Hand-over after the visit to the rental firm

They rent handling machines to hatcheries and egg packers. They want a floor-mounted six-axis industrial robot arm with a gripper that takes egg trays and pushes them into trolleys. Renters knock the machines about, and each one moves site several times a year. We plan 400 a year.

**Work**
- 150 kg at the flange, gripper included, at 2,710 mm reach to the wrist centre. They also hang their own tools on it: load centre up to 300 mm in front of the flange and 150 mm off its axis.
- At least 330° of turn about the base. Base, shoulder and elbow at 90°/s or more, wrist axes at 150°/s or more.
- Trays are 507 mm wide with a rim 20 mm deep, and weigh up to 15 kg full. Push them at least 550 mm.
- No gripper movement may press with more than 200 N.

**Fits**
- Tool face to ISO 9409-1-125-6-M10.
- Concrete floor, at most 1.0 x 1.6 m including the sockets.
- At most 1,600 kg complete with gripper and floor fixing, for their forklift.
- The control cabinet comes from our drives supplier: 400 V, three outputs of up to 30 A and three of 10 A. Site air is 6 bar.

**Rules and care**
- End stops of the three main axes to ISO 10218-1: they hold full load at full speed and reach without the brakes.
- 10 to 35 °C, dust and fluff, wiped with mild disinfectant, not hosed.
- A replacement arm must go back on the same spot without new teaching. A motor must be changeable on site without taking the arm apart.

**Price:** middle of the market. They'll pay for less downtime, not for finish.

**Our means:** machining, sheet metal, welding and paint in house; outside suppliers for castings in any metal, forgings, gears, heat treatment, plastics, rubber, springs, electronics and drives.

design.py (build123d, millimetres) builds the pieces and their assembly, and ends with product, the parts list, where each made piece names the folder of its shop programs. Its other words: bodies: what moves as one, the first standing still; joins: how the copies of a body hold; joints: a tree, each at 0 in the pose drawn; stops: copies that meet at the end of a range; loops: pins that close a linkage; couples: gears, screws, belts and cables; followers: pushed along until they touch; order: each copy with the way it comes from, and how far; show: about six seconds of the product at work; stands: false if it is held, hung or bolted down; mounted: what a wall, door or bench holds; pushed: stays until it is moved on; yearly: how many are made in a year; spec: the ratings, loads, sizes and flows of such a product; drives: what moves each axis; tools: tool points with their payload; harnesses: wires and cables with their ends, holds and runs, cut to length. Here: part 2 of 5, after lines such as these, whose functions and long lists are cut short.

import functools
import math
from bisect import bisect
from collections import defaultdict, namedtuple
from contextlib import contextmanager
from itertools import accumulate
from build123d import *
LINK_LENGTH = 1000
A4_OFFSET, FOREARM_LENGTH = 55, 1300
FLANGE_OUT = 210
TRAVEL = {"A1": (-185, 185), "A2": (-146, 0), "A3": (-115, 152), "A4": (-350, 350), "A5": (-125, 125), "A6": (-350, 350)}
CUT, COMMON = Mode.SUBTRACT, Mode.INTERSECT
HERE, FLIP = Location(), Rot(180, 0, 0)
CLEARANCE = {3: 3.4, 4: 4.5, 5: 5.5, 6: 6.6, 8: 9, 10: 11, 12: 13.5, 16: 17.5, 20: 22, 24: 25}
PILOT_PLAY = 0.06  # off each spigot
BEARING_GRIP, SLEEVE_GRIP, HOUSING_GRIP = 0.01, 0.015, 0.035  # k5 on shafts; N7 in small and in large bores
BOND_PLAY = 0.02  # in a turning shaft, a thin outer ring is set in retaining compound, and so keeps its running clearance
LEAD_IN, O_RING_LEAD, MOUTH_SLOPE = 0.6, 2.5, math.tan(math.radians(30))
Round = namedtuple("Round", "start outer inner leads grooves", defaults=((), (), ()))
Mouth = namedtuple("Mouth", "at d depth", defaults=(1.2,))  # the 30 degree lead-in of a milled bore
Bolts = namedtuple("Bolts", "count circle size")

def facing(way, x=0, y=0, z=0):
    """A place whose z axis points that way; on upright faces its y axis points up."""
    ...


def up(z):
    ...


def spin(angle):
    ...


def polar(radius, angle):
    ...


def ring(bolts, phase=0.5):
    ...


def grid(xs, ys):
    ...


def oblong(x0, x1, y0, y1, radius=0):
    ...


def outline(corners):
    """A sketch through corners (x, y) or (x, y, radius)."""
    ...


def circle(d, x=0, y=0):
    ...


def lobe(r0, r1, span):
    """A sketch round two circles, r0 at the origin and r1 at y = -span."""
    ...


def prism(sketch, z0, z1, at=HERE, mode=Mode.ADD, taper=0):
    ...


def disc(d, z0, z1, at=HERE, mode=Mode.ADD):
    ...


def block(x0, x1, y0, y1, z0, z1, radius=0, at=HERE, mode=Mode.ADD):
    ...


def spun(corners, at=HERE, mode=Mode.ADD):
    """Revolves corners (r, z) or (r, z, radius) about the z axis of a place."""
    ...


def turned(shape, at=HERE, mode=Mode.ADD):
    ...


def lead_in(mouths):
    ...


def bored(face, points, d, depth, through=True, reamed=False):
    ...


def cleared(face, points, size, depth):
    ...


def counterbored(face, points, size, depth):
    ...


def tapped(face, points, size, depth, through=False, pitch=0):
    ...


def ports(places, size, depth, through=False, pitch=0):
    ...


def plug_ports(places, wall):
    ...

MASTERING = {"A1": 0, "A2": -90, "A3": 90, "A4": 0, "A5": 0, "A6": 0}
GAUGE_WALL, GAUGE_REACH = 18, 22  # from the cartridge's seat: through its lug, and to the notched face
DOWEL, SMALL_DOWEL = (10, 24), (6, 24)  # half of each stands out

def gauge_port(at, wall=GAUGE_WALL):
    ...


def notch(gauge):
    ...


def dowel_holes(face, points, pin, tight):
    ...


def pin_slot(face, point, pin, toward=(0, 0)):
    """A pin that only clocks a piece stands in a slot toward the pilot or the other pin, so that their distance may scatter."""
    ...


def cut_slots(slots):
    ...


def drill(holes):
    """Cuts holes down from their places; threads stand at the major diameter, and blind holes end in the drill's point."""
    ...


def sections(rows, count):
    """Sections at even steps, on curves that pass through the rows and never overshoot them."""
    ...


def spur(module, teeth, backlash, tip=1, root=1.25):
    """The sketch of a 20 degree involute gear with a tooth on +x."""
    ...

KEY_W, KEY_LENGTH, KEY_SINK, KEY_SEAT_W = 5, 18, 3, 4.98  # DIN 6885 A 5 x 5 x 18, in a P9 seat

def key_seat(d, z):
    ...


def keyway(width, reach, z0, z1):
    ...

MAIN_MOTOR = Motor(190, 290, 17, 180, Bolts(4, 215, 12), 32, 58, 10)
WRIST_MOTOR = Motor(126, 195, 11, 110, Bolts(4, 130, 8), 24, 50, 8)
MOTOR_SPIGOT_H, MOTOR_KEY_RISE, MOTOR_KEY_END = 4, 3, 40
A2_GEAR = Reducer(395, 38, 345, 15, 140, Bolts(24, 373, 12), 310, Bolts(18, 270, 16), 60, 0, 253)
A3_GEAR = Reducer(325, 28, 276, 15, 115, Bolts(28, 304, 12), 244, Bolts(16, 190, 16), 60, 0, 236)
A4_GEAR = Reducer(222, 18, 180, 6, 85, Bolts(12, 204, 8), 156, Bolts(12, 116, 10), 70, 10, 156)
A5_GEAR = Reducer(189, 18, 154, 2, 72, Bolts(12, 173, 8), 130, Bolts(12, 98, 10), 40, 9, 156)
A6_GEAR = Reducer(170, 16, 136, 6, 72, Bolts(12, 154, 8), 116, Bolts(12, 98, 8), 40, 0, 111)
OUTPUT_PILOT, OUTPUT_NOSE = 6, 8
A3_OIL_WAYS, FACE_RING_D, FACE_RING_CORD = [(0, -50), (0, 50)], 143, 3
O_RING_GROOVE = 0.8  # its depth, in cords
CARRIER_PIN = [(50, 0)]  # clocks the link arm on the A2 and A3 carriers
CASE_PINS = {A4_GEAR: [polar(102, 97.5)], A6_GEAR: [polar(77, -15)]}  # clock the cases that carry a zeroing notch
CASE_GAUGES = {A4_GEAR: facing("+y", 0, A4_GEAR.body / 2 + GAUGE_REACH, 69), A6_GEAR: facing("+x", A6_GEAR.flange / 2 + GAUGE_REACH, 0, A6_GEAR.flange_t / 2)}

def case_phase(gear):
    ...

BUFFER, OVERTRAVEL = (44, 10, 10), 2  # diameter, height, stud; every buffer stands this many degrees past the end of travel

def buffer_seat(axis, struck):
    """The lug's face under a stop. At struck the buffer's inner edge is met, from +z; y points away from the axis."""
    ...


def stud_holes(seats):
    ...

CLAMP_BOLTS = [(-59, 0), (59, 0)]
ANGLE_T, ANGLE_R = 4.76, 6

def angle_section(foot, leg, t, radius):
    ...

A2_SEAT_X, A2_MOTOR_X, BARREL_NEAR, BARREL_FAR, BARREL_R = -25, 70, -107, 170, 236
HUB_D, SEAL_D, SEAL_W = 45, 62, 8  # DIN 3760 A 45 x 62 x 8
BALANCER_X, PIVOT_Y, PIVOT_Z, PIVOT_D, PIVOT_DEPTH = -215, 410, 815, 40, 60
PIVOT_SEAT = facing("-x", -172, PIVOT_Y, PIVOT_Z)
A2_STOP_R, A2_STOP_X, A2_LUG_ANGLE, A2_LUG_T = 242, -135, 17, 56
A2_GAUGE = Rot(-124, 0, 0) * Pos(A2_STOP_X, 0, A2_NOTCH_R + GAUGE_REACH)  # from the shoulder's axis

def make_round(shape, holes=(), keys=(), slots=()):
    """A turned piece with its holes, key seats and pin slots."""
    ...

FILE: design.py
# ---------------------------------------------------------------- link arm
# rows: z along the link, outer and inner x, front and rear y, fullness
LINK_ROWS = [(z, x0, x1, -half, half, 7) for z, x0, x1, half in (
    (-204, -212, -163, 24), (-190, -216, -163, 77), (-160, -228, -163, 128), (-110, -256, -163, 173), (-50, -298, -163, 199), (0, -334, -163, 205),
    (60, -372, -163, 199), (150, -404, -163, 174), (280, -416, -163, 142), (450, -417, -165, 125), (650, -416, -171, 119), (800, -404, -180, 123),
    (900, -376, -184, 135), (1000, -346, -185, 143), (1050, -333, -185, 134), (1100, -321, -185, 102), (1130, -315, -185, 60), (1142, -312, -185, 18))]
LINK_ROOM = [(z, -338, x1, -half, half, 6) for z, x1, half in ((70, -178, 178), (150, -178, 158), (280, -177, 127), (450, -179, 111), (650, -185, 105), (800, -195, 108), (930, -224, 116))]
A2_FACE_X, A3_SEAT_X = A2_SEAT_X - A2_GEAR.length, -100
A3_FACE_X = A3_SEAT_X - A3_GEAR.length
A2_WALL, A3_WALL, A2_HOLLOW_D, A3_HOLLOW_D, SKIRT_BORE = 27, 36, 330, 228, 362
A2_HEADS, A3_HEADS = facing("-x", A2_FACE_X - A2_WALL), facing("-x", A3_FACE_X - A3_WALL, 0, LINK_LENGTH)
CHANNEL_X = -352
CHANNEL = [(125, 60), (125, 170, 200), (92, 380, 400), (84, 940), (-84, 940), (-92, 380, 400), (-125, 170, 200), (-125, 60)]
LINK_CLAMPS = [facing("-x", CHANNEL_X, 0, z) * spin(180) for z in (330, 640)]
CORE_WINDOWS = [facing("-x", CHANNEL_X, 0, z) for z in (410, 560)]
CLEVIS_Y, CLEVIS_Z, CLEVIS_D, CLEVIS_GAP, CLEVIS_X = 255, -16, 30, 50, (-280, -163)
CLEVIS_SEAT, CLEVIS_BOLTS = facing("-x", CLEVIS_X[0], CLEVIS_Y, CLEVIS_Z), Bolts(2, 48, 6)
A3_STOP_R, A3_STOP_X, A3_LUG_ANGLE, A3_LUG_T, LUG_END = 191, -134, -3, 44, -114
A3_LUG = up(LINK_LENGTH) * Rot(A3_LUG_ANGLE, 0, 0) * up(-A3_STOP_R)
A3_GAUGE = facing("+x", LUG_END + GAUGE_REACH, 0, -A3_STOP_R)  # from the elbow's axis
# Steel rings on machined seats spread the output screws' preload over the aluminium
RING_T, HEAD_SEATS, CLAMP_RINGS = 9.53, {A2_GEAR: (316, 224), A3_GEAR: (226, 144)}, {A2_GEAR: (230, 310), A3_GEAR: (150, 224)}
LINK_MOUTHS = [Mouth(facing("+x", A2_FACE_X + OUTPUT_PILOT), A2_GEAR.output), Mouth(facing("+x", A3_FACE_X + OUTPUT_PILOT, 0, LINK_LENGTH), A3_GEAR.output)]
LINK_SLOTS = [pin_slot(facing("-x", x, 0, z) * FLIP, *CARRIER_PIN, DOWEL) for x, z in ((A2_FACE_X, 0), (A3_FACE_X, LINK_LENGTH))]
LINK_PLUGS = [A3_HEADS * Pos(*way, -2) for way in A3_OIL_WAYS]
LINK_HOLES = (cleared(A2_HEADS, ring(A2_GEAR.output_bolts), 16, A2_WALL) + cleared(A3_HEADS, ring(A3_GEAR.output_bolts), 16, A3_WALL)
              + [hole for at in LINK_CLAMPS for hole in tapped(at, CLAMP_BOLTS, 8, 17, True)] + tapped(CLEVIS_SEAT, ring(CLEVIS_BOLTS), 6, 16) + plug_ports(LINK_PLUGS, A3_WALL)
              + notch(A2_GAUGE) + notch(up(LINK_LENGTH) * A3_GAUGE))


@functools.cache
def link_room():
    with BuildPart() as part:
        loft(sections(LINK_ROOM, 14))
        disc(A2_HOLLOW_D + 40, 100, 400, facing("-x"), CUT)
        disc(A3_HOLLOW_D + 34, 100, 400, facing("-x", z=LINK_LENGTH), CUT)
        disc(A3_GEAR.body + 44, 100, 10 - A3_FACE_X, facing("-x", z=LINK_LENGTH), CUT)
        block(-236, -170, -130, 130, -28, -10, at=up(LINK_LENGTH - A3_STOP_R), mode=CUT)  # a rib behind the stop lug
    return part.part


@functools.cache
def link_arm_casting():
    elbow, room = facing("+x", z=LINK_LENGTH), link_room()
    with BuildPart() as part:
        loft(sections(LINK_ROWS, 40))
        spun([(0, -112), (198, -112, 5), (200, -200), (0, -200)], facing("+x"))
        prism([(150, 110), (CLEVIS_Y + 46, CLEVIS_Z + 36, 44), (CLEVIS_Y + 46, CLEVIS_Z - 40, 44), (165, -85)], *CLEVIS_X, facing("+x"))
        for floor, lean in ((208, 0), (200, -33)):  # the rod swings down into the slot as the front stop folds
            block(BALANCER_X - CLEVIS_GAP / 2, BALANCER_X + CLEVIS_GAP / 2, floor, 400, -120, 140, 6, Rot(lean, 0, 0), CUT)
        block(-190, LUG_END, -A2_LUG_T / 2, A2_LUG_T / 2, 190, A2_STOP_R + 22, 4, Rot(A2_LUG_ANGLE, 0, 0))
        prism([(-200, 22), (LUG_END, 22, 4), (LUG_END, -22, 8), (-190, -104), (-200, -104)], -A3_LUG_T / 2, A3_LUG_T / 2, A3_LUG * facing("-y"))
        prism(oblong(-A3_LUG_T / 2 - 32, A3_LUG_T / 2 + 32, -92, 52, 36), -194, -164, A3_LUG * facing("+x"), taper=45)  # its flared root
        block(-212, -186, -24, 24, 180, 214, 5, Rot(112, 0, 0))
        prism(lobe(24, 24, 130), -172, -160, facing("+x", 0, -65, 380) * spin(90), taper=10)  # oval pad on the inner side
        block(-40, 16, -14, 14, -GAUGE_REACH - 18, -GAUGE_REACH, 6, A2_GAUGE)  # carries the zeroing notch
        add(room, mode=CUT)
        prism(CHANNEL, -450, CHANNEL_X, facing("+x"), CUT)
        for heads, (seat, recess), d in ((A2_HEADS, HEAD_SEATS[A2_GEAR], A2_HOLLOW_D), (A3_HEADS, HEAD_SEATS[A3_GEAR], A3_HOLLOW_D)):
            spun([(0, -2), (recess / 2 - 2, -2), (recess / 2, 0), (seat / 2, 0), (seat / 2, 3), (d / 2, 3), (d / 2 + 8, 250), (0, 250)], heads, CUT)
        for at in CORE_WINDOWS:
            disc(90, -30, 1, at, CUT)
        rim = A2_FACE_X + OUTPUT_PILOT
        spun([(0, A2_FACE_X), (A2_GEAR.output / 2, A2_FACE_X), (A2_GEAR.output / 2, rim), (SKIRT_BORE / 2, rim), (SKIRT_BORE / 2 + 2, -100), (0, -100)], facing("+x"), CUT)
        rim = A3_FACE_X + OUTPUT_PILOT
        spun([(0, A3_FACE_X), (A3_GEAR.output / 2, A3_FACE_X), (A3_GEAR.output / 2, rim), (147, rim), (149, -150), (0, -150)], elbow, CUT)
        block(-160, 160, -100, 0, rim, -150, at=elbow, mode=CUT)
    return part.part


def make_link_arm():
    with BuildPart() as part:
        add(link_arm_casting())
        disc(CLEVIS_D, CLEVIS_X[0] - CLEVIS_X[1], 0, CLEVIS_SEAT, CUT)
        lead_in(LINK_MOUTHS)
        cut_slots(LINK_SLOTS)
        drill(LINK_HOLES)
    return part.part


def make_clamp_ring(gear):
    bore, outside = CLAMP_RINGS[gear]
    with BuildPart() as part:
        prism(circle(outside) - circle(bore), 0, RING_T)
        drill(cleared(up(RING_T), ring(gear.output_bolts), gear.output_bolts.size, RING_T))
    return part.part


def make_a2_clamp_ring():
    return make_clamp_ring(A2_GEAR)


def make_a3_clamp_ring():
    return make_clamp_ring(A3_GEAR)


GUARD_T, GUARD_OUTLINE = 2.28, [(-100, 235, 8), (100, 235, 8), (82, 720, 8), (-82, 720, 8)]
GUARD_SLOTS = [(x, z) for x in (-22, 22) for z in range(285, 700, 65)]


def make_cable_guard():
    with BuildPart() as part:
        prism(GUARD_OUTLINE, 0, GUARD_T)
        with BuildSketch():
            with Locations(*GUARD_SLOTS):
                SlotOverall(22, 7, rotation=90)
        extrude(amount=GUARD_T, mode=CUT)
        drill(cleared(up(GUARD_T), [(x, at.position.Z) for at in LINK_CLAMPS for x, _ in CLAMP_BOLTS], 8, GUARD_T))
    return part.part


# ---------------------------------------------------------------- counterbalance: z runs from the pivot to the rod eye
# Oil on the rod side stands at 160 bar with the link arm upright and at 218 bar with it level, where it pulls 26 kN and lifts 6.4 kN m.
BORE_D, ROD_D, BARREL_D, WELD_PREP = 56, 40, 66.675, 3
MOUTH_D, LAND_PLAY, ROD_PLAY = 60, 0.4, 0.04  # the barrel is wider at its ports; piston and rod run on guide bands, and their metal stays clear
ROD_SEAL, PISTON_SEAL, WIPER, GLAND_CORD = (ROD_D, 48, 6), (46, BORE_D, 8), (ROD_D, 50, 5), 2.5
ROD_BAND, PISTON_BAND = (ROD_D, 43, 9.5), (53, BORE_D - 0.05, 9.5)
BONDED_SEAL, LARGE_BONDED_SEAL = (16.7, 24, 1.5), (18.7, 26, 1.5)
EYE_W, EYE_R, EYE_NOSE, EYE_BEARING, EYE_SHOULDER_D = 76.2, 55, 60, (PIVOT_D, 68, 38), 60
EYE_OUTLINE = [(-EYE_R, -EYE_R, EYE_R), (EYE_R, -EYE_R, EYE_R), (EYE_R, 20, 40), (42, EYE_NOSE), (-42, EYE_NOSE), (-EYE_R, 20, 40)]
HEAD_Z, HEAD_T, HEAD_R, HEAD_REACH, HEAD_BORE, PORT_Z = 440, 50, 54, 124, BARREL_D + 0.2, 463  # the piston is still short of the gland when the A2 crush tube is solid
ACCUMULATOR_OUT, HEAD_ARMS = 98, (spin(90), spin(160))  # above and beside the barrel, so that nothing swings down into the hoses
HEAD_SIDE = [(-28, HEAD_R, HEAD_R), (45, HEAD_R, 20), (HEAD_REACH, 25, 6), (HEAD_REACH, -25, 6)]
HEAD_OUTLINE = [(*tuple((arm * Pos(x, side * y)).position)[:2], r) for arm, side in zip(HEAD_ARMS, (-1, 1)) for x, y, r in HEAD_SIDE[::-side]]
GLAND_BOLTS, GLAND_Z = Bolts(4, 91, 8), HEAD_Z + HEAD_T
BORE_END, BREATHER_AT = PORT_Z - 6, facing("-y", z=EYE_NOSE + 9) * up(BARREL_D / 2)
BARREL = Round(EYE_NOSE, [(BARREL_D, GLAND_Z)], [(BORE_D, BORE_END), (MOUTH_D, GLAND_Z)], [(BORE_D, BORE_END, 1.5, 6), (MOUTH_D, GLAND_Z, 0.8, 3)])  # welded tight to both faces of the head
BARREL_HOLES = [hole for arm in HEAD_ARMS for hole in bored(arm * facing("+x", BARREL_D / 2, 0, PORT_Z), [(0, 0)], 8, 9)] + ports([BREATHER_AT], 5, 6, True)
ACCUMULATOR_SEATS = [arm * facing("-z", ACCUMULATOR_OUT, 0, HEAD_Z) for arm in HEAD_ARMS]
HEAD_ENDS = [arm * facing("+x", HEAD_REACH, 0, PORT_Z) for arm in HEAD_ARMS]
HEAD_HOLES = (tapped(up(GLAND_Z), ring(GLAND_BOLTS), 8, 16) + [hole for at in HEAD_ENDS for hole in bored(at, [(0, 0)], 10, HEAD_REACH - 32)]
              + ports(HEAD_ENDS, 16, 15, pitch=1.5) + ports(ACCUMULATOR_SEATS, 18, 16, pitch=1.5))
GLAND_GROOVES = {"Gland O ring": (MOUTH_D - PILOT_PLAY, MOUTH_D - 2 * O_RING_GROOVE * GLAND_CORD, -11, -7.5),
                 "Rod guide band": (ROD_D + LAND_PLAY, ROD_BAND[1], -18, -8.3), "Rod seal": (ROD_D + LAND_PLAY, ROD_SEAL[1], 0, 7)}
GLAND_T = 18
GLAND = Round(-22, [(MOUTH_D - PILOT_PLAY, 0), (107, GLAND_T)], [(ROD_D + LAND_PLAY, GLAND_T - WIPER[2]), (WIPER[1], GLAND_T)], grooves=GLAND_GROOVES.values())
GLAND_HOLES = cleared(up(GLAND_T), ring(GLAND_BOLTS), 8, GLAND_T)
ROD_LENGTH, ROD_END_REACH = 408, 50
PISTON_ROD = Round(0, [(ROD_D - ROD_PLAY, ROD_LENGTH)], leads=[(ROD_D - ROD_PLAY, ROD_LENGTH, 1.2, 4.5)])
PISTON_SCREW_Z = -23
PISTON_GROOVES = {"Piston seal": (BORE_D - LAND_PLAY, PISTON_SEAL[0], -31, -22), "Piston guide band": (BORE_D - LAND_PLAY, PISTON_BAND[0], -16, -6.3)}
PISTON = Round(-36, [(BORE_D - LAND_PLAY, 8)], [(25, PISTON_SCREW_Z + BONDED_SEAL[2]), (17, 0), (ROD_D, 8)], grooves=PISTON_GROOVES.values())  # its socket centres it on the rod
EYE_MOUTH = Mouth(facing("-x", -EYE_W / 2), EYE_BEARING[1] - HOUSING_GRIP)
ROD_HOLES = tapped(FLIP, [(0, 0)], 16, 32) + tapped(up(ROD_LENGTH), [(0, 0)], 24, 36, pitch=2)


def make_balancer_eye():
    with BuildPart() as part:
        prism(EYE_OUTLINE, -EYE_W / 2, EYE_W / 2, facing("+x"))
        disc(EYE_BEARING[1] - HOUSING_GRIP, -EYE_W / 2, EYE_BEARING[2] / 2, facing("+x"), CUT)
        disc(EYE_SHOULDER_D, 0, EYE_W / 2, facing("+x"), CUT)
        lead_in([EYE_MOUTH])
    return part.part


def make_balancer_head():
    with BuildPart() as part:
        prism(HEAD_OUTLINE, HEAD_Z, GLAND_Z)
        disc(HEAD_BORE, HEAD_Z, GLAND_Z, mode=CUT)
        disc(HEAD_BORE + 2 * WELD_PREP, GLAND_Z - WELD_PREP, GLAND_Z, mode=CUT)
        for hole in HEAD_HOLES:
            drill([hole])
    return part.part


def make_piston_rod():
    return make_round(PISTON_ROD, ROD_HOLES)


PIVOT_COLLAR = PIVOT_SEAT.position.X - BALANCER_X - EYE_BEARING[2] / 2
PIVOT_END = PIVOT_COLLAR + EYE_BEARING[2]
PIVOT_PIN = Round(2 - PIVOT_DEPTH, [(PIVOT_D + 0.05, 0), (48, PIVOT_COLLAR), (PIVOT_D + BEARING_GRIP, PIVOT_END - 0.5)])
PIVOT_PIN_HOLES = tapped(up(PIVOT_END - 0.5), [(0, 0)], 12, 22)
RETAINING_PLATE = Round(0, [(48, 2), (66, 8)], [(13.5, 8)])
CLEVIS_PIN = Round(CLEVIS_X[0] - CLEVIS_X[1] + 1, [(CLEVIS_D - 0.04, 0), (62, 6)])
CLEVIS_PIN_HOLES = cleared(up(6), ring(CLEVIS_BOLTS), 6, 6)


def make_balancer_barrel():
    return make_round(BARREL, BARREL_HOLES)


def make_balancer_gland():
    return make_round(GLAND, GLAND_HOLES)


def make_balancer_piston():
    return make_round(PISTON)


def make_pivot_pin():
    return make_round(PIVOT_PIN, PIVOT_PIN_HOLES)


def make_retaining_plate():
    return make_round(RETAINING_PLATE)


def make_clevis_pin():
    return make_round(CLEVIS_PIN, CLEVIS_PIN_HOLES)


# ---------------------------------------------------------------- forearm
ARM_REAR, ARM_FRONT, EXTENSION_LENGTH, ARM_PILOT = -215, 450, 400, 150
ARM_ROWS = [(z, -half, half, y0, y1, n) for z, half, y0, y1, n in (
    (-180, 82, -212, 292, 5), (-150, 88, -186, 276, 4), (-105, 94, -164, 232, 3.2), (-30, 97, -146, 180, 2.8), (100, 98, -124, 168, 2.6),
    (250, 106, -86, 167, 2.3), (370, 113, -63, 168, 2), (432, 114, -59, 169, 2))]
ARM_ROOM = [(z, -half, half, y0, y1, n) for z, half, y0, y1, n in (
    (-146, 76, -166, 252, 4), (-105, 82, -150, 214, 3.2), (-30, 85, -134, 166, 2.8), (100, 86, -112, 156, 2.6), (250, 94, -74, 155, 2.3), (370, 101, -51, 156, 2), (415, 90, -35, 145, 2))]
REAR_OUTLINE, BELT_ROOM, BULKHEAD_Z = oblong(-86, 86, -222, 300, 30), oblong(-61, 61, -188, 268, 40), -160.2
A3_SEAT, A3_MOTOR_SEAT, A3_MOTOR_WALL, A3_POCKET = facing("-x", A3_SEAT_X), facing("+x", 50), 18, 100
A3_SEAL_X = -66
REAR = Pos(0, A4_OFFSET, ARM_REAR)
ARM_FACE = Pos(0, A4_OFFSET, ARM_FRONT)
ARM_BOLTS, RETAINER_BOLTS = Bolts(16, 208, 10), Bolts(4, 106, 5)
RETAINER_SEAT, RETAINER_D = facing("-z", 0, A4_OFFSET, BULKHEAD_Z), 118  # leaves the hub's bearings 0.2 of end float
HUB_BEARING, HUB_SEAT_END = (75, 95, 10), -122
MOTOR_PLATE_T, MOTOR_PITCH = 15, 140
WRIST_MOTOR_Y = {"A4": A4_OFFSET + MOTOR_PITCH, "A5": A4_OFFSET - MOTOR_PITCH, "A6": A4_OFFSET}
SLIDE_BOLTS, HOOP_BOLTS = grid((-73, 73), (-42, 42)), grid((-36, 36), (-204, 283))
REAR_BOLTS = [(x, y + middle) for middle in WRIST_MOTOR_Y.values() for x, y in SLIDE_BOLTS]
REAR_PINS = [(x, A4_OFFSET) for x, _ in SLIDE_BOLTS[::2]]
BELT_PORTS = [facing("+x", 86, A4_OFFSET + side * MOTOR_PITCH / 2, -193) for side in (-1, 1)]  # each belt's tension is measured through one
# The wrist's cables cross the forearm in a tube, clear of the drive shafts, and run to the motors in two clips
CROSSING, CROSSING_HALF, CROSSING_TUBE = facing("+x", 0, 111, 238), 104, (44.45, 2.5)
CROSSING_BORE, CROSSING_WALL, WRIST_BUNDLE_D = CROSSING_TUBE[0] + 0.15, 52, 24
ARM_CLIPS, ARM_CLIP_RISE = [facing("+x", 110, 135, z) for z in (40, -90)], 25
BRACKET_PAD_Y, BRACKET_Y, BRACKET_BOLTS = 184, 277, grid((-36, 36), (250, 400))
A3_BUFFERS = [buffer_seat("A3", Pos(A3_STOP_X, 0, 0) * Rot(180 + A3_LUG_ANGLE - end - OVERTRAVEL * way, 0, 0) * facing(side, 0, way * A3_LUG_T / 2, A3_STOP_R))
              for end, way, side in zip(TRAVEL["A3"], (-1, 1), ("+y", "-y"))]
# Both stops stand back to back on one lug, whose tip is cut back for the supply bracket's leg and the nut under it
A3_LUG_FACES = [[(*tuple((at * Pos(0, y)).position)[1:], 3) for y in (-26, 23)] for at in A3_BUFFERS]
A3_LUG_TIP, A3_LUG_ROOT = [(124, 197, 8), (88, 197, 5), (82, 182, 5), (64, 182, 5), (57, 198, 5), (57, 232, 8)], [(120, 208, 20), (92, 208, 20), (70, 232, 20)]
ARM_GAUGE = Rot(-MASTERING["A3"], 0, 0) * A3_GAUGE
ARM_MOUTHS = [Mouth(A3_SEAT, A3_GEAR.body, O_RING_LEAD), Mouth(A3_SEAT * up(-17), SEAL_D), Mouth(A3_MOTOR_SEAT, MAIN_MOTOR.spigot), Mouth(RETAINER_SEAT, HUB_BEARING[1]), Mouth(ARM_FACE, ARM_PILOT)]
LIFTING_HOLE = facing("-y", 0, -222, -194)
ARM_PAD, ARM_PAD_R, ARM_PAD_SPAN = facing("-x", -122, 27, 338) * spin(90), 42, 56  # a rimmed oval for a dress pack
ARM_BOSS = facing("+x", 108, 25, 220)  # round, on the motor's side
ARM_HOLES = (tapped(A3_SEAT, ring(A3_GEAR.case_bolts), 12, 25) + tapped(A3_MOTOR_SEAT, ring(MAIN_MOTOR.bolts), 12, A3_MOTOR_WALL, True)
             + tapped(ARM_FACE, ring(ARM_BOLTS), 10, 22) + tapped(facing("-z", z=ARM_REAR), [(x, -y) for x, y in REAR_BOLTS + HOOP_BOLTS], 8, 20)
             + tapped(RETAINER_SEAT, ring(RETAINER_BOLTS), 5, 12) + tapped(facing("+y", y=BRACKET_PAD_Y), BRACKET_BOLTS, 8, 16)
             + stud_holes(A3_BUFFERS) + gauge_port(ARM_GAUGE) + ports([LIFTING_HOLE], 16, 20) + ports(BELT_PORTS, 24, 25, True, 1.5) + ports(ARM_CLIPS, 8, 16)
             + dowel_holes(facing("-z", z=ARM_REAR), [(x, -y) for x, y in REAR_PINS], SMALL_DOWEL, True))


@functools.cache
def forearm_room():
    with BuildPart() as part:
        loft(sections(ARM_ROOM, 14))
        disc(A3_GEAR.flange + 14, -40, 20, A3_SEAT, CUT)
        block(-A3_POCKET - 12, A3_POCKET + 12, -A3_POCKET - 12, A3_POCKET + 12, -A3_MOTOR_WALL, 80, 28, A3_MOTOR_SEAT, CUT)
        disc(126, BULKHEAD_Z, HUB_SEAT_END + 6, Pos(0, A4_OFFSET), CUT)
        prism(oblong(-10, 150, 120, 265, 40), -110, -76, facing("+x"), CUT)  # the wall is thicker under the stop lug
    return part.part

@functools.cache
def forearm_casting():
    room, pad_r = forearm_room(), A3_GEAR.flange / 2 + 3
    with BuildPart() as part:
        prism(REAR_OUTLINE, ARM_REAR, -170)
        fillet(part.edges().group_by(Axis.Z)[-1], 8)
        loft(sections(ARM_ROWS, 20))
        spun([(0, 0), (118, 0), (118, -26, 10), (106, -44), (0, -44)], ARM_FACE)
        spun([(0, 0), (pad_r, 0), (pad_r + 1, -38, 12), (112, -80), (0, -80)], A3_SEAT)
        for back, x0, x1 in ((A3_LUG_TIP, A3_STOP_X - 23, -90), (A3_LUG_ROOT, A3_STOP_X + 11, -60)):
            prism([(92, 146), *A3_LUG_FACES[0], *back, *A3_LUG_FACES[1][::-1], (30, 170)], x0, x1, facing("+x"))
        prism([(16, 150), (90, 110), *(face[0] for face in A3_LUG_FACES)], A3_SEAT_X + 3, -60, facing("+x"))  # ties the lug to the reducer's pad
        for x, z in BRACKET_BOLTS:
            spun([(0, 0), (14, 0), (19, -34), (0, -34)], facing("+y", x, BRACKET_PAD_Y, z))
        prism(lobe(ARM_PAD_R, ARM_PAD_R, ARM_PAD_SPAN), -42, 0, ARM_PAD, taper=6)
        prism(lobe(ARM_PAD_R - 15, ARM_PAD_R - 15, ARM_PAD_SPAN), -6, 0, ARM_PAD, CUT, -10)
        spun([(0, 0), (38, 0, 3), (42, -30), (0, -30)], ARM_BOSS)
        prism([(-60, -70), (-112, -62, 8), (-118, 20, 8), (-80, 30)], 246, 260)
        prism(spin(180) * lobe(14, 26, 50), -GAUGE_WALL, 0, ARM_GAUGE)
        for at in ARM_CLIPS:
            spun([(0, 0), (11, 0), (14, -75), (0, -75)], at)
        add(room, mode=CUT)
        for side in (1, -1):
            disc(54, *sorted((side * CROSSING_HALF, side * (CROSSING_HALF - CROSSING_WALL))), CROSSING)
        prism(BELT_ROOM, ARM_REAR, BULKHEAD_Z - 3, mode=CUT)
        disc(RETAINER_D + 1, 0, 3, RETAINER_SEAT, CUT)
        disc(HUB_BEARING[1], BULKHEAD_Z, HUB_SEAT_END, Pos(0, A4_OFFSET), CUT)
        disc(HUB_BEARING[1] - 7, BULKHEAD_Z, HUB_SEAT_END + 7, Pos(0, A4_OFFSET), CUT)
        disc(ARM_PILOT, -45, 0, ARM_FACE, CUT)
        disc(CROSSING_BORE, -CROSSING_HALF, CROSSING_HALF, CROSSING, CUT)
        seal = A3_SEAT_X - A3_SEAL_X
        spun([(0, 20), (pad_r, 20), (pad_r, 0), (A3_GEAR.body / 2, 0), (A3_GEAR.body / 2, -17), (SEAL_D / 2, -17), (SEAL_D / 2, seal), (25, seal), (25, -45), (0, -45)], A3_SEAT, CUT)
        prism(oblong(-A3_POCKET, A3_POCKET, -A3_POCKET, A3_POCKET, 18), 0, 70, A3_MOTOR_SEAT, CUT, -2)
        spun([(0, 0), (90, 0), (90, -5), (60, -5), (60, -20), (0, -20)], A3_MOTOR_SEAT, CUT)
    return part.part


def make_forearm():
    with BuildPart() as part:
        add(forearm_casting())
        lead_in(ARM_MOUTHS)
        drill(ARM_HOLES)
    return part.part


EXTENSION_R, EXTENSION_FLANGE_T, EXTENSION_SPIGOT = 121, 22, 6
ROOT_BOLTS = A4_GEAR.case_bolts
EXTENSION_HOLES = cleared(FLIP, ring(ARM_BOLTS), 10, EXTENSION_FLANGE_T) + tapped(up(EXTENSION_LENGTH), ring(ROOT_BOLTS, 0), 8, 18)


@functools.cache
def extension_casting():
    spigot_r, end = (ARM_PILOT - PILOT_PLAY) / 2, EXTENSION_LENGTH
    with BuildPart() as part:
        spun([(62, -EXTENSION_SPIGOT), (spigot_r - 1, -EXTENSION_SPIGOT), (spigot_r, 1 - EXTENSION_SPIGOT), (spigot_r, 0), (118, 0), (118, EXTENSION_FLANGE_T, 3), (88, EXTENSION_FLANGE_T, 5),
              (88, 88, 12), (EXTENSION_R, 104, 10), (EXTENSION_R, end), (ARM_PILOT / 2, end), (ARM_PILOT / 2, end - 18), (EXTENSION_R - 11, end - 34, 10),
              (EXTENSION_R - 11, 112, 8), (76, 96, 16), (76, 30, 10), (62, 16)])
        for angle in (0, 90, 180, 270):
            prism([(82, -13), (116, -8, 5), (116, 8, 5), (82, 13)], EXTENSION_FLANGE_T - 4, 104, spin(angle))
    return part.part


def make_arm_extension():
    with BuildPart() as part:
        add(extension_casting())
        drill(EXTENSION_HOLES)
    return part.part


# The A4 and A5 motors stand on slides, which move 5 each way in recesses of the plate to tension the belts
SLIDE_T, SLIDE_TRAVEL, SLIDE_OUTLINE = 9.53, 5, oblong(-86, 86, -WRIST_MOTOR.size / 2, WRIST_MOTOR.size / 2, 3)
SLIDE_RECESSES = [oblong(-110, 110, y - WRIST_MOTOR.size / 2 - SLIDE_TRAVEL, y + WRIST_MOTOR.size / 2 + SLIDE_TRAVEL) for y in (WRIST_MOTOR_Y["A4"], WRIST_MOTOR_Y["A5"])]
SLIDE_HOLES = tapped(up(SLIDE_T), ring(WRIST_MOTOR.bolts), 8, SLIDE_T, True)
MOTOR_BORES = [(A4_OFFSET, WRIST_MOTOR.spigot), *((A4_OFFSET + side * (MOTOR_PITCH - 2), 112) for side in (-1, 1))]  # the outer ones pass the pulleys
MOTOR_PLATE_HOLES = (cleared(HERE, REAR_BOLTS + HOOP_BOLTS, 8, MOTOR_PLATE_T) + tapped(Pos(0, A4_OFFSET), ring(WRIST_MOTOR.bolts), 8, MOTOR_PLATE_T, True)
                     + bored(HERE, REAR_PINS, SMALL_DOWEL[0] + 0.02, MOTOR_PLATE_T, reamed=True))


def make_motor_plate():
    with BuildPart() as part:
        prism(REAR_OUTLINE, -MOTOR_PLATE_T, 0)
        for recess in SLIDE_RECESSES:
            prism(recess, -MOTOR_PLATE_T, SLIDE_T - MOTOR_PLATE_T, mode=CUT)
        for y, d in MOTOR_BORES:
            disc(d, -MOTOR_PLATE_T, 0, Pos(0, y), CUT)
        drill(MOTOR_PLATE_HOLES)
    return part.part


def make_motor_slide():
    with BuildPart() as part:
        prism(outline(SLIDE_OUTLINE) - circle(WRIST_MOTOR.spigot + 0.2), 0, SLIDE_T)
        with BuildSketch():
            with Locations(*SLIDE_BOLTS):
                SlotCenterToCenter(2 * SLIDE_TRAVEL, CLEARANCE[8], rotation=90)
        extrude(amount=SLIDE_T, mode=CUT)
        drill(SLIDE_HOLES)
    return part.part


# The hoop that guards the wrist motors: z = 0 lies on the motor plate
HOOP_HALF, HOOP_FOOT_T, HOOP_CROWN = 135, 14, 14
HOOP_HOLES = cleared(HERE, HOOP_BOLTS, 8, HOOP_FOOT_T)


def hoop_inside(crown):
    return outline([(-186, 10), (-186, -HOOP_FOOT_T), (-232 - crown, -HOOP_FOOT_T, 20), (-308 - crown, -50, 30), (-308 - crown, -208 - crown, 55 + crown),
                    (302 + crown, -208 - crown, 40 + crown), (302 + crown, -HOOP_FOOT_T, 6), (268, -HOOP_FOOT_T), (268, 10)])


def hoop_outside(crown):
    return outline([(-205 - crown, 8), (-316 - crown, -44, 36), (-316 - crown, -216 - crown, 63 + crown), (310 + crown, -216 - crown, 48 + crown), (310 + crown, 8)])


@functools.cache
def motor_guard_casting():
    with BuildPart() as part:
        for side, mode, half in ((hoop_outside, Mode.ADD, HOOP_HALF + 1), (hoop_inside, CUT, HOOP_HALF + 2)):
            loft([facing("+x", x) * side(crown) for x, crown in ((-half, 0), (0, HOOP_CROWN), (half, 0))], mode=mode)
        prism([(-70, 0), (-HOOP_HALF, -52, 30), (-HOOP_HALF, -260), (HOOP_HALF, -260), (HOOP_HALF, -52, 30), (70, 0)], -400, 400, facing("-y"), COMMON)
    return part.part


def make_motor_guard():
    with BuildPart() as part:
        add(motor_guard_casting())
        drill(HOOP_HOLES)
    return part.part


# The black plate over the forearm, with a leg for the hose clamp
BRACKET_OUTLINE = [(-166, 216), (60, 216, 10), (60, 440, 10), (-128, 440, 10), (-166, 250)]
BRACKET_LEG_X, BRACKET_LEG_Z, BRACKET_LEG = (-166, -126), 200, 221
ARM_CLAMP = Pos(-143, 133, BRACKET_LEG_Z + ANGLE_T) * spin(90)
JUNCTION_AT, JUNCTION_BOLTS = facing("-y", -88, BRACKET_Y, 370), [(0, -32), (0, 32)]
ARM_HOLDER, HOLDER_BOLTS, HOLDER_BORE, HOLDER_RISE, HOLDER_FOOT = facing("-y", 0, BRACKET_Y, 428), [(-21, 0), (21, 0)], 21, 15, 6
BRACKET_HOLES = tapped(JUNCTION_AT, JUNCTION_BOLTS, 5, ANGLE_T, True) + tapped(ARM_HOLDER, HOLDER_BOLTS, 5, ANGLE_T, True)
SPACER = Round(0, [(22, BRACKET_Y - BRACKET_PAD_Y)], [(9, BRACKET_Y - BRACKET_PAD_Y)])


def make_crossing_tube():
    d, wall = CROSSING_TUBE
    with BuildPart() as part:
        prism(circle(d) - circle(d - 2 * wall), -CROSSING_HALF, CROSSING_HALF)
    return part.part


def make_bracket_spacer():
    return make_round(SPACER)


def make_supply_bracket():
    top = BRACKET_Y + ANGLE_T
    with BuildPart() as part:
        prism(BRACKET_OUTLINE, 0, ANGLE_T, facing("-y", y=top))
        prism([(top - y, BRACKET_LEG_Z + z, *r) for y, z, *r in angle_section(BRACKET_LEG, 20, ANGLE_T, ANGLE_R)], *BRACKET_LEG_X, facing("+x"))
        drill(cleared(facing("-y", y=BRACKET_Y), BRACKET_BOLTS, 8, ANGLE_T) + cleared(ARM_CLAMP, CLAMP_BOLTS, 8, ANGLE_T) + BRACKET_HOLES)
    return part.part


# ---------------------------------------------------------------- wrist drive: three shafts, one inside the other
SHAFT_D, A5_SHAFT_D, A4_SHAFT_D = 15, 30, 52
SHAFT_SEAT_D = SHAFT_D + BEARING_GRIP
TUBES = {"A4": (57.15, 3), "A5": (41.275, 3), "A6": (28.575, 3.2)}  # diameter, wall; the innermost whirls at 7100 rpm and runs at 4400
# Greased involute splines centre and drive each tube at both ends, and let the aluminium arm grow; the wrist's three engage one after another, each led by a cone
SPLINES = {"A4": (51, 15), "A5": (35, 19), "A6": (22, 23)}  # teeth, length
SPLINE_MODULE, SPLINE_BACKLASH, HOB_RUN_OUT, SPLINE_NOSE, TUBE_FLOAT = 1, 0.03, 14, 5, 0.5
SPIGOT_L = {axis: HOB_RUN_OUT + length + SPLINE_NOSE for axis, (_, length) in SPLINES.items()}
HUB_END = {"A4": 104, "A5": 143, "A6": 186}  # shoulders, from the forearm's rear face
INPUT_END = {"A4": -460, "A5": -499, "A6": -542}  # shoulders, from the wrist centre
TUBE_LENGTH = {axis: FOREARM_LENGTH + INPUT_END[axis] - ARM_REAR - HUB_END[axis] - 2 * TUBE_FLOAT for axis in TUBES}
ROOT_REAR = ARM_FRONT + EXTENSION_LENGTH - FOREARM_LENGTH
A4_SEAT_Z = ROOT_REAR + 20
A5_APEX, A6_APEX, MITRE_BACK, MITRE_MODULE = -280, -205, 56, 2.5
INNER_HUB_BEARING, A5_BEARING, A6_BEARING, CROSS_BEARING, SWING_BEARING = (50, 65, 7), (A5_SHAFT_D, 42, 7), (SHAFT_D, 24, 5), (SHAFT_D, 32, 9), (110, 140, 16)
A5_SHAFT_SEAL, A6_SHAFT_SEAL, CROSS_SEAL, CAP_SEAL = (A5_SHAFT_D, 40, 7), (SHAFT_D, 22, 5), (SHAFT_D, 26, 7), (20, 30, 5)
A4_SEAL = (58, 72, 8)
A4_SEAL_LEAD = (A4_SEAL[0], INPUT_END["A4"], 2, 4.5)  # DIN 3760: as the wrist goes on, this cone opens the lip from its spring side
SNAP_RING, SNAP_RING_Z = (61.6, 66.2, 1.5), 30.35  # SB 65


def spigot_steps(axis):
    """Diameter and length of the hob's run-out, the spline and the nose."""
    teeth, length = SPLINES[axis]
    root = SPLINE_MODULE * (teeth - 2.6)
    return [(root, HOB_RUN_OUT), (SPLINE_MODULE * (teeth + 2), length), (root, SPLINE_NOSE)]


def splined_hub(axis, start, outer, inner, grooves=()):
    """The last outer and inner steps are diameters only: they run to the shoulder and to the nose."""
    sizes, lengths = zip(*spigot_steps(axis))
    steps = list(zip((outer[-1], *sizes), accumulate(lengths, initial=HUB_END[axis])))
    return Round(start, outer[:-1] + steps, [*inner[:-1], (inner[-1], steps[-1][1])], [(*steps[-1], 1.2, 4)], grooves)


def splined_input(axis, outer, inner=(), leads=()):
    (sizes, lengths), start = zip(*spigot_steps(axis)[::-1]), INPUT_END[axis] - SPIGOT_L[axis]
    return Round(start, [(d, start + z) for d, z in zip(sizes, accumulate(lengths))] + outer, inner, [(sizes[0], start, 2, 4), *leads])


HUBS = {"A4": splined_hub("A4", 26, [(75 + BEARING_GRIP, 65), (80, 83), (75 + BEARING_GRIP, 94), 60], [(65 + BOND_PLAY, 80), (59, 84), 42], [(65 + BOND_PLAY, SNAP_RING[1], SNAP_RING_Z - 0.05, SNAP_RING_Z + 1.55)]),
        "A5": splined_hub("A5", 2, [(50 + BEARING_GRIP, 39), (54, 73), (50 + BEARING_GRIP, 81), 40], [(40, 50), 28]),
        "A6": splined_hub("A6", -10, [(38, 45), 26], [(WRIST_MOTOR.shaft, 36), 0])}
HUB_KEYS = {"A4": [(75, 37)], "A5": [(50, 13)]}
HUB_SPLINES = {axis: (HUB_END[axis] + HOB_RUN_OUT, HUB_END[axis] + HOB_RUN_OUT + length) for axis, (_, length) in SPLINES.items()}
A6_HUB_SCREW = facing("+y", 0, 19, 22)
A6_HUB_KEYWAY = WRIST_MOTOR.key, WRIST_MOTOR.shaft / 2 + MOTOR_KEY_RISE + 0.3, HUBS["A6"].start, 28
A6_HUB_HOLES = ports([A6_HUB_SCREW], 5, 8, True)
INPUTS = {"A4": splined_input("A4", [(A4_SEAL[0], A4_SEAT_Z - A4_GEAR.spigot), (A4_SHAFT_D + 0.04, A5_APEX - MITRE_BACK)],
                              [(42 + BOND_PLAY, -487), (38, -351), (A5_SHAFT_SEAL[1], -343), (42 + BOND_PLAY, A5_APEX - MITRE_BACK)], [A4_SEAL_LEAD]),
          "A5": splined_input("A5", [(40, -495.5), (33.4, -494), (A5_SHAFT_D + BEARING_GRIP, A6_APEX - MITRE_BACK)], [(24 + BOND_PLAY, -532), (20, -272), (A6_SHAFT_SEAL[1], -266), (24 + BOND_PLAY, A6_APEX - MITRE_BACK)]),
          "A6": splined_input("A6", [(27, -538.5), (17.6, -537), (SHAFT_SEAT_D, A6_APEX - 25)])}
INPUT_KEYS = {"A4": [(A4_SHAFT_D, -410)], "A5": [(A5_SHAFT_D, A5_APEX - MITRE_BACK + 12)], "A6": [(SHAFT_D, A6_APEX - MITRE_BACK + 12)]}
INPUT_SPLINES = {axis: (INPUT_END[axis] - HOB_RUN_OUT - length, INPUT_END[axis] - HOB_RUN_OUT) for axis, (_, length) in SPLINES.items()}


def inner_spline(axis):
    return spur(SPLINE_MODULE, SPLINES[axis][0], 0, 1.15, 0.1)


def tube_ends(axis):
    return (0, SPIGOT_L[axis]), (TUBE_LENGTH[axis] - SPIGOT_L[axis], TUBE_LENGTH[axis])


def make_drive_tube(axis):
    d, wall = TUBES[axis]
    with BuildPart() as part:
        prism(circle(d) - circle(d - 2 * wall), 0, TUBE_LENGTH[axis])
        for ends in tube_ends(axis):
            prism(inner_spline(axis), *ends, mode=CUT)
    return part.part


def spline_teeth(axis, ends):
    prism(circle(TUBES[axis][0]) - spur(SPLINE_MODULE, SPLINES[axis][0], SPLINE_BACKLASH, 1.1), *ends, mode=CUT)


def make_splined_shaft(axis, shape, ends, keys):
    with BuildPart() as part:
        turned(shape)
        spline_teeth(axis, ends)
        for d, z in keys:
            key_seat(d, z)
    return part.part


def make_a4_hub():
    return make_splined_shaft("A4", HUBS["A4"], HUB_SPLINES["A4"], HUB_KEYS["A4"])


def make_a5_hub():
    return make_splined_shaft("A5", HUBS["A5"], HUB_SPLINES["A5"], HUB_KEYS["A5"])


def make_a6_hub():
    with BuildPart() as part:
        turned(HUBS["A6"])
        spline_teeth("A6", HUB_SPLINES["A6"])
        keyway(*A6_HUB_KEYWAY)
        drill(A6_HUB_HOLES)
    return part.part


def make_a4_input_shaft():
    return make_splined_shaft("A4", INPUTS["A4"], INPUT_SPLINES["A4"], INPUT_KEYS["A4"])


def make_a5_input_shaft():
    return make_splined_shaft("A5", INPUTS["A5"], INPUT_SPLINES["A5"], INPUT_KEYS["A5"])


def make_a6_input_shaft():
    return make_splined_shaft("A6", INPUTS["A6"], INPUT_SPLINES["A6"], INPUT_KEYS["A6"])


def make_a4_drive_tube():
    return make_drive_tube("A4")


def make_a5_drive_tube():
    return make_drive_tube("A5")


def make_a6_drive_tube():
    return make_drive_tube("A6")


RETAINER_BORE, RETAINER_T = 87, 3.04


def make_bearing_retainer():
    with BuildPart() as part:
        prism(circle(RETAINER_D) - circle(RETAINER_BORE), 0, RETAINER_T)
        drill(cleared(up(RETAINER_T), ring(RETAINER_BOLTS), RETAINER_BOLTS.size, RETAINER_T))
    return part.part


# Stock 5 mm GT pulleys with one flange, bought bored and keyed; screw is the set screw's height
# The wrist belts pull 620 N at the peak torque of A5, and bear 700; the motor belts pull 390 N, and bear 420
Pulley = namedtuple("Pulley", "teeth bore key key_rise z0 z1 hub screw belt_w", defaults=(15,))
BELT_PITCH, BELT_BACK = 5, 1.7
WRIST_PULLEY = Pulley(40, SHAFT_D, KEY_W, 2.3, 3, 30, Round(0, [(19, 1.5), (68, 3.2), (30, 39)]), 34.5, 25)
MOTOR_PULLEYS = {"A4": Pulley(64, 24, 8, 3.3, 27, 47, Round(2, [(40, 26), (106, 27.5)]), 14), "A5": Pulley(64, 24, 8, 3.3, 3, 23, Round(2, [(106, 3.5), (40, 35)]), 29)}
HUB_PULLEYS = {"A4": Pulley(64, 75, KEY_W, 2.3, 26, 46, Round(44.5, [(106, 46)]), 41), "A5": Pulley(64, 50, KEY_W, 2.3, 2, 24, Round(22.5, [(106, 24)]), 12)}


def pulley_radius(pulley):
    return pulley.teeth * BELT_PITCH / math.tau - 0.57


def pulley_holes(pulley):
    """The set screw goes through the hub, or through the teeth where there is none."""
    r = pulley_radius(pulley) if pulley.z0 < pulley.screw < pulley.z1 else pulley.bore / 2 + 8
    return ports([facing("+y", 0, r, pulley.screw)], 5, r + 1 - pulley.bore / 2, True)


def make_pulley(pulley):
    r, step = pulley_radius(pulley), 360 / pulley.teeth
    half = math.degrees(1.65 / r)
    edges = [edge for a in (k * step for k in range(pulley.teeth)) for edge in
             (Edge.make_three_point_arc(polar(r, a + step / 2 - half), polar(r - 1.9, a + step / 2), polar(r, a + step / 2 + half)),
              Edge.make_line(polar(r, a - step / 2 + half), polar(r, a + step / 2 - half)))]
    with BuildPart() as part:
        prism(Face(Wire(edges)), pulley.z0, pulley.z1)
        turned(pulley.hub)
        drill(pulley_holes(pulley))
        disc(pulley.bore + 0.02, 0, 50, mode=CUT)
        keyway(pulley.key, pulley.bore / 2 + pulley.key_rise, 0, 50)
    return part.part


# A roller on an eccentric hub tensions each wrist belt, and its flange keeps the belt on
ROLLER_D, ROLLER_BACK, ROLLER_THROW, ROLLER_SCREW_Z = 36, 120, 6, 52.5
ROLLER_PUSH = {"A5": 26, "A6": 22}  # at mid throw, which takes up 2 mm of belt either way
ROLLER_HUB = Round(0, [(32, 30), (28, 57.5), (32, 59)])
ROLLER_RING = Round(30.05, [(ROLLER_D, 57), (42, 59)], [(28.06, 57.45), (33, 59)])


def belt_line(pulley, span, push, outward):
    """The sketch of a face of the belt; in the wrist, the roller pushes one strand in."""
    r = pulley_radius(pulley) + 0.02 + outward
    if not push:
        return lobe(r, r, span)
    reach = pulley_radius(pulley) + BELT_BACK + ROLLER_D / 2
    roller, other = Vector(reach - push, -ROLLER_BACK), Vector(0, -span)
    near, far = (math.degrees(math.asin(reach / math.hypot(roller.X, run)) - math.atan2(roller.X, run)) for run in (ROLLER_BACK, span - ROLLER_BACK))
    wraps = [[centre + polar(radius, a) for a in angles] for centre, radius, angles in ((Vector(), r, (-near, 90, 180)), (other, r, (180, 270, far)), (roller, r - reach, (far, 0, -near)))]
    return Face(Wire([Edge.make_three_point_arc(*wrap) for wrap in wraps] + [Edge.make_line(a[2], b[0]) for a, b in zip(wraps, wraps[1:] + wraps)]))


def make_belt(pulley, span, push):
    with BuildPart() as part:  # the belt's teeth are left off
        prism(belt_line(pulley, span, push, BELT_BACK), 0, pulley.belt_w)
        prism(belt_line(pulley, span, push, 0), 0, pulley.belt_w, mode=CUT)
    return part.part


def make_roller_hub():
    top, screw = ROLLER_HUB.outer[-1][1], [(0, -ROLLER_THROW)]
    return make_round(ROLLER_HUB, cleared(up(top), screw, 8, top) + counterbored(up(top), screw, 8, top - ROLLER_SCREW_Z))


def mitre_holes(bore):
    return ports([facing("+y", 0, bore / 2 + 8, 7)], 5, 9, True)


def make_mitre_gear(teeth, bore, hand):
    """A ground Zerol mitre gear, whose curved teeth run to 40 m/s and thrust only outward; its back is at z = 0 and the apex of its cones at z = MITRE_BACK."""
    r, m, lean = MITRE_MODULE * teeth / 2, MITRE_MODULE, math.sqrt(0.5)
    toe, apex = 0.76, Vector(0, 0, MITRE_BACK)
    flank = [(-1.6, 1.02), (-1, 0.98), (-0.5, 0.88), (0, 0.73), (0.5, 0.53), (1, 0.29)]  # height and half thickness, in modules
    heel = [Vector(r + h * m * lean, side * t * m, MITRE_BACK - r + h * m * lean) for side in (1, -1) for h, t in flank[::side]]
    tooth = Solid.make_loft([spin(hand * bow) * Wire.make_polygon([apex + (p - apex) * k for p in heel]) for k, bow in ((0.995, 0), (0.88, 0.7), (toe, 0))])
    root_r, root_back = r - 1.25 * m * lean, r + 1.25 * m * lean
    with BuildPart() as part:
        spun([(0, 0), (bore / 2 + 1.4, 0), (bore / 2 + 1.4, 1.5), (bore / 2 + 8, 1.5), (bore / 2 + 8, MITRE_BACK - root_back - 1.5), (root_r - 1.5, MITRE_BACK - root_back - 1.5),
              (root_r, MITRE_BACK - root_back), (toe * root_r - 1, MITRE_BACK - toe * root_back + 1), (0, MITRE_BACK - toe * root_back + 1)])
        with PolarLocations(0, teeth):
            add(tooth)
        disc(bore + 0.02, 0, 40, mode=CUT)
        keyway(KEY_W, bore / 2 + 2.3, 0, 40)
        drill(mitre_holes(bore))
    return part.part


# ---------------------------------------------------------------- in-line wrist: the origin is its centre
WRIST_ROOT = Round(ROOT_REAR - 5, [(ARM_PILOT - PILOT_PLAY, ROOT_REAR), (236, A4_SEAT_Z)], [(63, A4_SEAT_Z - 15), (A4_SEAL[1], A4_SEAT_Z - 7), (A4_GEAR.body, A4_SEAT_Z)],
                   [(A4_GEAR.body, A4_SEAT_Z, 0.7, 1.2)])
WRIST_ROOT_HOLES = (cleared(up(A4_SEAT_Z), ring(ROOT_BOLTS, 0), 8, 20) + tapped(up(A4_SEAT_Z), ring(ROOT_BOLTS), 8, 20, True)
                    + counterbored(up(A4_SEAT_Z), ring(ROOT_BOLTS, 0), 8, 9))
WRIST_ROOT_SLOTS = [pin_slot(up(A4_SEAT_Z), *CASE_PINS[A4_GEAR], SMALL_DOWEL)]
FORK_REAR = A4_SEAT_Z + A4_GEAR.length
CHEEK_R, CHEEK_END_R, CHEEK_IN, CHEEK_SEAT, CHEEK_FLOOR, CHEEK_OUT, CHEEK_RIM, THROAT_Z = 112, 70, 89, 114, 117, 150, 12, -150
PULLEY_X, SLEEVE_PILOT, SLEEVE_BOLTS, TRUNNION_PILOT, TRUNNION_BOLTS = 141, 90, Bolts(4, 101, 5), 70, Bolts(6, 90, 6)
A5_SEAT = facing("+x", CHEEK_SEAT)
SWING_HALF, SWING_R, NOSE_R, A6_SEAT_Z, SWING_BEARING_X = 86, 92, 85, 116, 96
A5_TAKE_OFF, A6_TAKE_OFF = facing("+x", z=A5_APEX), facing("-x", z=A6_APEX)
COVER_T, COVER_H = 7, 38
COVER_BOLTS = ([polar(CHEEK_R - 6, a) for a in (25, 90, 155)] + [(side * (CHEEK_R - 4.9 - 0.152 * back), -back) for side in (-1, 1) for back in (75, 190)]
               + [(x, y + A5_APEX) for x, y in (polar(CHEEK_END_R - 6, a) for a in (-35, -145))])
FORK_PLUG = up(THROAT_Z)
FORK_GAUGES = [spin(-MASTERING["A4"]) * up(A4_SEAT_Z) * CASE_GAUGES[A4_GEAR], Rot(MASTERING["A5"], 0, 0) * up(A6_SEAT_Z) * CASE_GAUGES[A6_GEAR]]
WRIST_BUFFER, A5_STOP_X, A5_STOP_HALF, A5_STOP_Z = (20, 15, 6), -66, 66, 100
A5_BUFFERS = [Rot(end + OVERTRAVEL * way, 0, 0) * facing(side, A5_STOP_X, -way * (A5_STOP_HALF + WRIST_BUFFER[1]), A5_STOP_Z) for end, way, side in zip(TRAVEL["A5"], (-1, 1), ("-y", "+y"))]
ROLLER_SEATS = [facing(way) * Pos(pulley_radius(WRIST_PULLEY) + BELT_BACK - push + ROLLER_D / 2, -ROLLER_BACK - ROLLER_THROW, CHEEK_SEAT) for way, push in zip(("+x", "-x"), ROLLER_PUSH.values())]
ROLLER_SEAT_D, SLEEVE_SEAT_D = 46, 114
FORK_MOUTHS = [Mouth(facing("-z", z=FORK_REAR - OUTPUT_PILOT), A4_GEAR.output), Mouth(A5_SEAT, A5_GEAR.body), Mouth(facing("-x", -CHEEK_FLOOR), SWING_BEARING[1] - HOUSING_GRIP),
               *(Mouth(at * up(CHEEK_SEAT), SLEEVE_PILOT) for at in (A5_TAKE_OFF, A6_TAKE_OFF))]
FORK_HOLES = (tapped(facing("-z", z=FORK_REAR), ring(A4_GEAR.output_bolts), 10, 17.5) + ports(ROLLER_SEATS, 8, 15)
              + tapped(A5_SEAT, ring(A5_GEAR.case_bolts), 8, CHEEK_SEAT - CHEEK_IN, True)
              + [hole for at in (A5_TAKE_OFF, A6_TAKE_OFF) for hole in tapped(at * up(CHEEK_SEAT), ring(SLEEVE_BOLTS), 5, 14)]
              + [hole for way in ("+x", "-x") for hole in tapped(facing(way) * up(CHEEK_OUT), COVER_BOLTS, 5, 16)] + plug_ports([FORK_PLUG], 9)
              + [hole for at in FORK_GAUGES for hole in gauge_port(at)] + ports(A5_BUFFERS, WRIST_BUFFER[2], 12))
CROSS_SEAL_X = MITRE_BACK + CROSS_BEARING[2] + 1
BEARING_BORES = [(CROSS_BEARING[1] - SLEEVE_GRIP, MITRE_BACK + CROSS_BEARING[2]), (CROSS_SEAL[1], CROSS_SEAL_X + CROSS_SEAL[2]), (23, PULLEY_X - CROSS_BEARING[2]), (CROSS_BEARING[1] - SLEEVE_GRIP, PULLEY_X)]
# A cap under the case screws, with an O-ring and a shaft seal, shuts the A5 reducer's oil off from the belt
CAP_AT, CAP_RIM_T, CAP_T = A5_SEAT * up(A5_GEAR.flange_t), 3, 8
REDUCER_CAP = Round(0, [(A5_GEAR.flange, CAP_RIM_T), (159, CAP_T)], [(A5_GEAR.body, A5_GEAR.spigot), (CAP_SEAL[1], A5_GEAR.spigot + CAP_SEAL[2]), (24, CAP_T)])
CAP_PLUG = Pos(0, 52, CAP_T)
REDUCER_CAP_HOLES = cleared(up(CAP_RIM_T), ring(A5_GEAR.case_bolts), 8, CAP_RIM_T) + ports([CAP_PLUG], 10, CAP_T - A5_GEAR.spigot, True, 1)
BEARING_SLEEVE = Round(MITRE_BACK, [(44, 92), (SLEEVE_PILOT - PILOT_PLAY, CHEEK_SEAT), (112, CHEEK_SEAT + 8), (44, PULLEY_X)], BEARING_BORES)
BEARING_SLEEVE_HOLES = cleared(up(CHEEK_SEAT + 8), ring(SLEEVE_BOLTS), 5, 8)
SWING_TRUNNION = Round(MITRE_BACK, [(TRUNNION_PILOT - PILOT_PLAY, SWING_HALF), (SWING_BEARING[0] + BEARING_GRIP, SWING_BEARING_X + SWING_BEARING[2]), (118, 118), (44, PULLEY_X)], BEARING_BORES)
SWING_TRUNNION_HOLES = cleared(up(118), ring(TRUNNION_BOLTS), 6, 118 - SWING_HALF)
CROSS_SHAFT = Round(33, [(SHAFT_SEAT_D, PULLEY_X + WRIST_PULLEY.hub.outer[-1][1])])
CROSS_SHAFT_KEYS = [(SHAFT_D, MITRE_BACK - 12), (SHAFT_D, PULLEY_X + 16)]
A5_STUB = [x - CAP_AT.position.X for x in (PULLEY_X, CROSS_SHAFT.outer[0][1], CROSS_SHAFT_KEYS[1][1])]  # shoulder, end and key of the A5 reducer's input
A5_FACE_X = CHEEK_SEAT + A5_GEAR.flange_t - A5_GEAR.length
SWING_PLUG = facing("-z", -15, 0, -SWING_R)
# A pinned bar holds the A6 cartridge over the tool flange's rim
FLANGE_D, BAR_W, BAR_T, BAR_ENDS, BAR_BOLT, BAR_PINS = 160, 22.225, 15.875, (78, 203), [(0, 96)], [(0, 85), (0, 107)]
BAR_AT, BAR_GAUGE = spin(-45) * facing("+y", y=FLANGE_D / 2 + GAUGE_REACH - BAR_T), Pos(0, 193, BAR_T)
GAUGE_BAR_HOLES = cleared(up(BAR_T), BAR_BOLT, 6, BAR_T) + bored(up(BAR_T), BAR_PINS[:1], SMALL_DOWEL[0] + 0.02, BAR_T, reamed=True) + gauge_port(BAR_GAUGE, BAR_T)
BAR_SLOTS = [pin_slot(FLIP * spin(180), BAR_PINS[1], SMALL_DOWEL, BAR_PINS[0])]
SWING_MOUTHS = [Mouth(up(A6_SEAT_Z), A6_GEAR.body), Mouth(facing("+x", A5_FACE_X + OUTPUT_PILOT), A5_GEAR.output), Mouth(facing("-x", -SWING_HALF), TRUNNION_PILOT)]
STAY_AT, STAY_BOLTS, STAY_W, STAY_T = facing("+y", y=NOSE_R + 0.5), [(0, 64), (0, 86)], 24, 3.04

SWING_HOLES = (tapped(facing("+x", A5_FACE_X), ring(A5_GEAR.output_bolts), 10, 19.5) + tapped(facing("-x", -SWING_HALF), ring(TRUNNION_BOLTS), 6, 15)
               + tapped(up(A6_SEAT_Z), ring(A6_GEAR.case_bolts, case_phase(A6_GEAR)), 8, 16) + plug_ports([SWING_PLUG], 15) + tapped(STAY_AT, STAY_BOLTS, 6, 16)
               + tapped(BAR_AT, BAR_BOLT, 6, 16) + dowel_holes(BAR_AT, BAR_PINS, SMALL_DOWEL, True))
SWING_SLOTS = [pin_slot(up(A6_SEAT_Z), *CASE_PINS[A6_GEAR], SMALL_DOWEL)]
# ISO 9409-1-125-6-M10: 160 h8 rim, 80 H7 recess, one 10 H7 pin hole
FLANGE_T, TOOL_BOLTS = FLANGE_OUT - A6_SEAT_Z - A6_GEAR.length, Bolts(6, 125, 10)
TOOL_PIN = [(TOOL_BOLTS.circle / 2, 0)]
TOOL_FLANGE = Round(-FLANGE_T - OUTPUT_PILOT, [(FLANGE_D - PILOT_PLAY, 0)], [(A6_GEAR.output, -FLANGE_T), (40, -8), (80, 0)])
TOOL_FLANGE_HOLES = (cleared(HERE, ring(A6_GEAR.output_bolts), 8, FLANGE_T) + counterbored(HERE, ring(A6_GEAR.output_bolts), 8, 10)
                     + tapped(HERE, ring(TOOL_BOLTS), 10, 16) + bored(HERE, TOOL_PIN, 10, 12, False, True) + notch(spin(-MASTERING["A6"]) * up(-FLANGE_OUT) * BAR_AT * BAR_GAUGE))
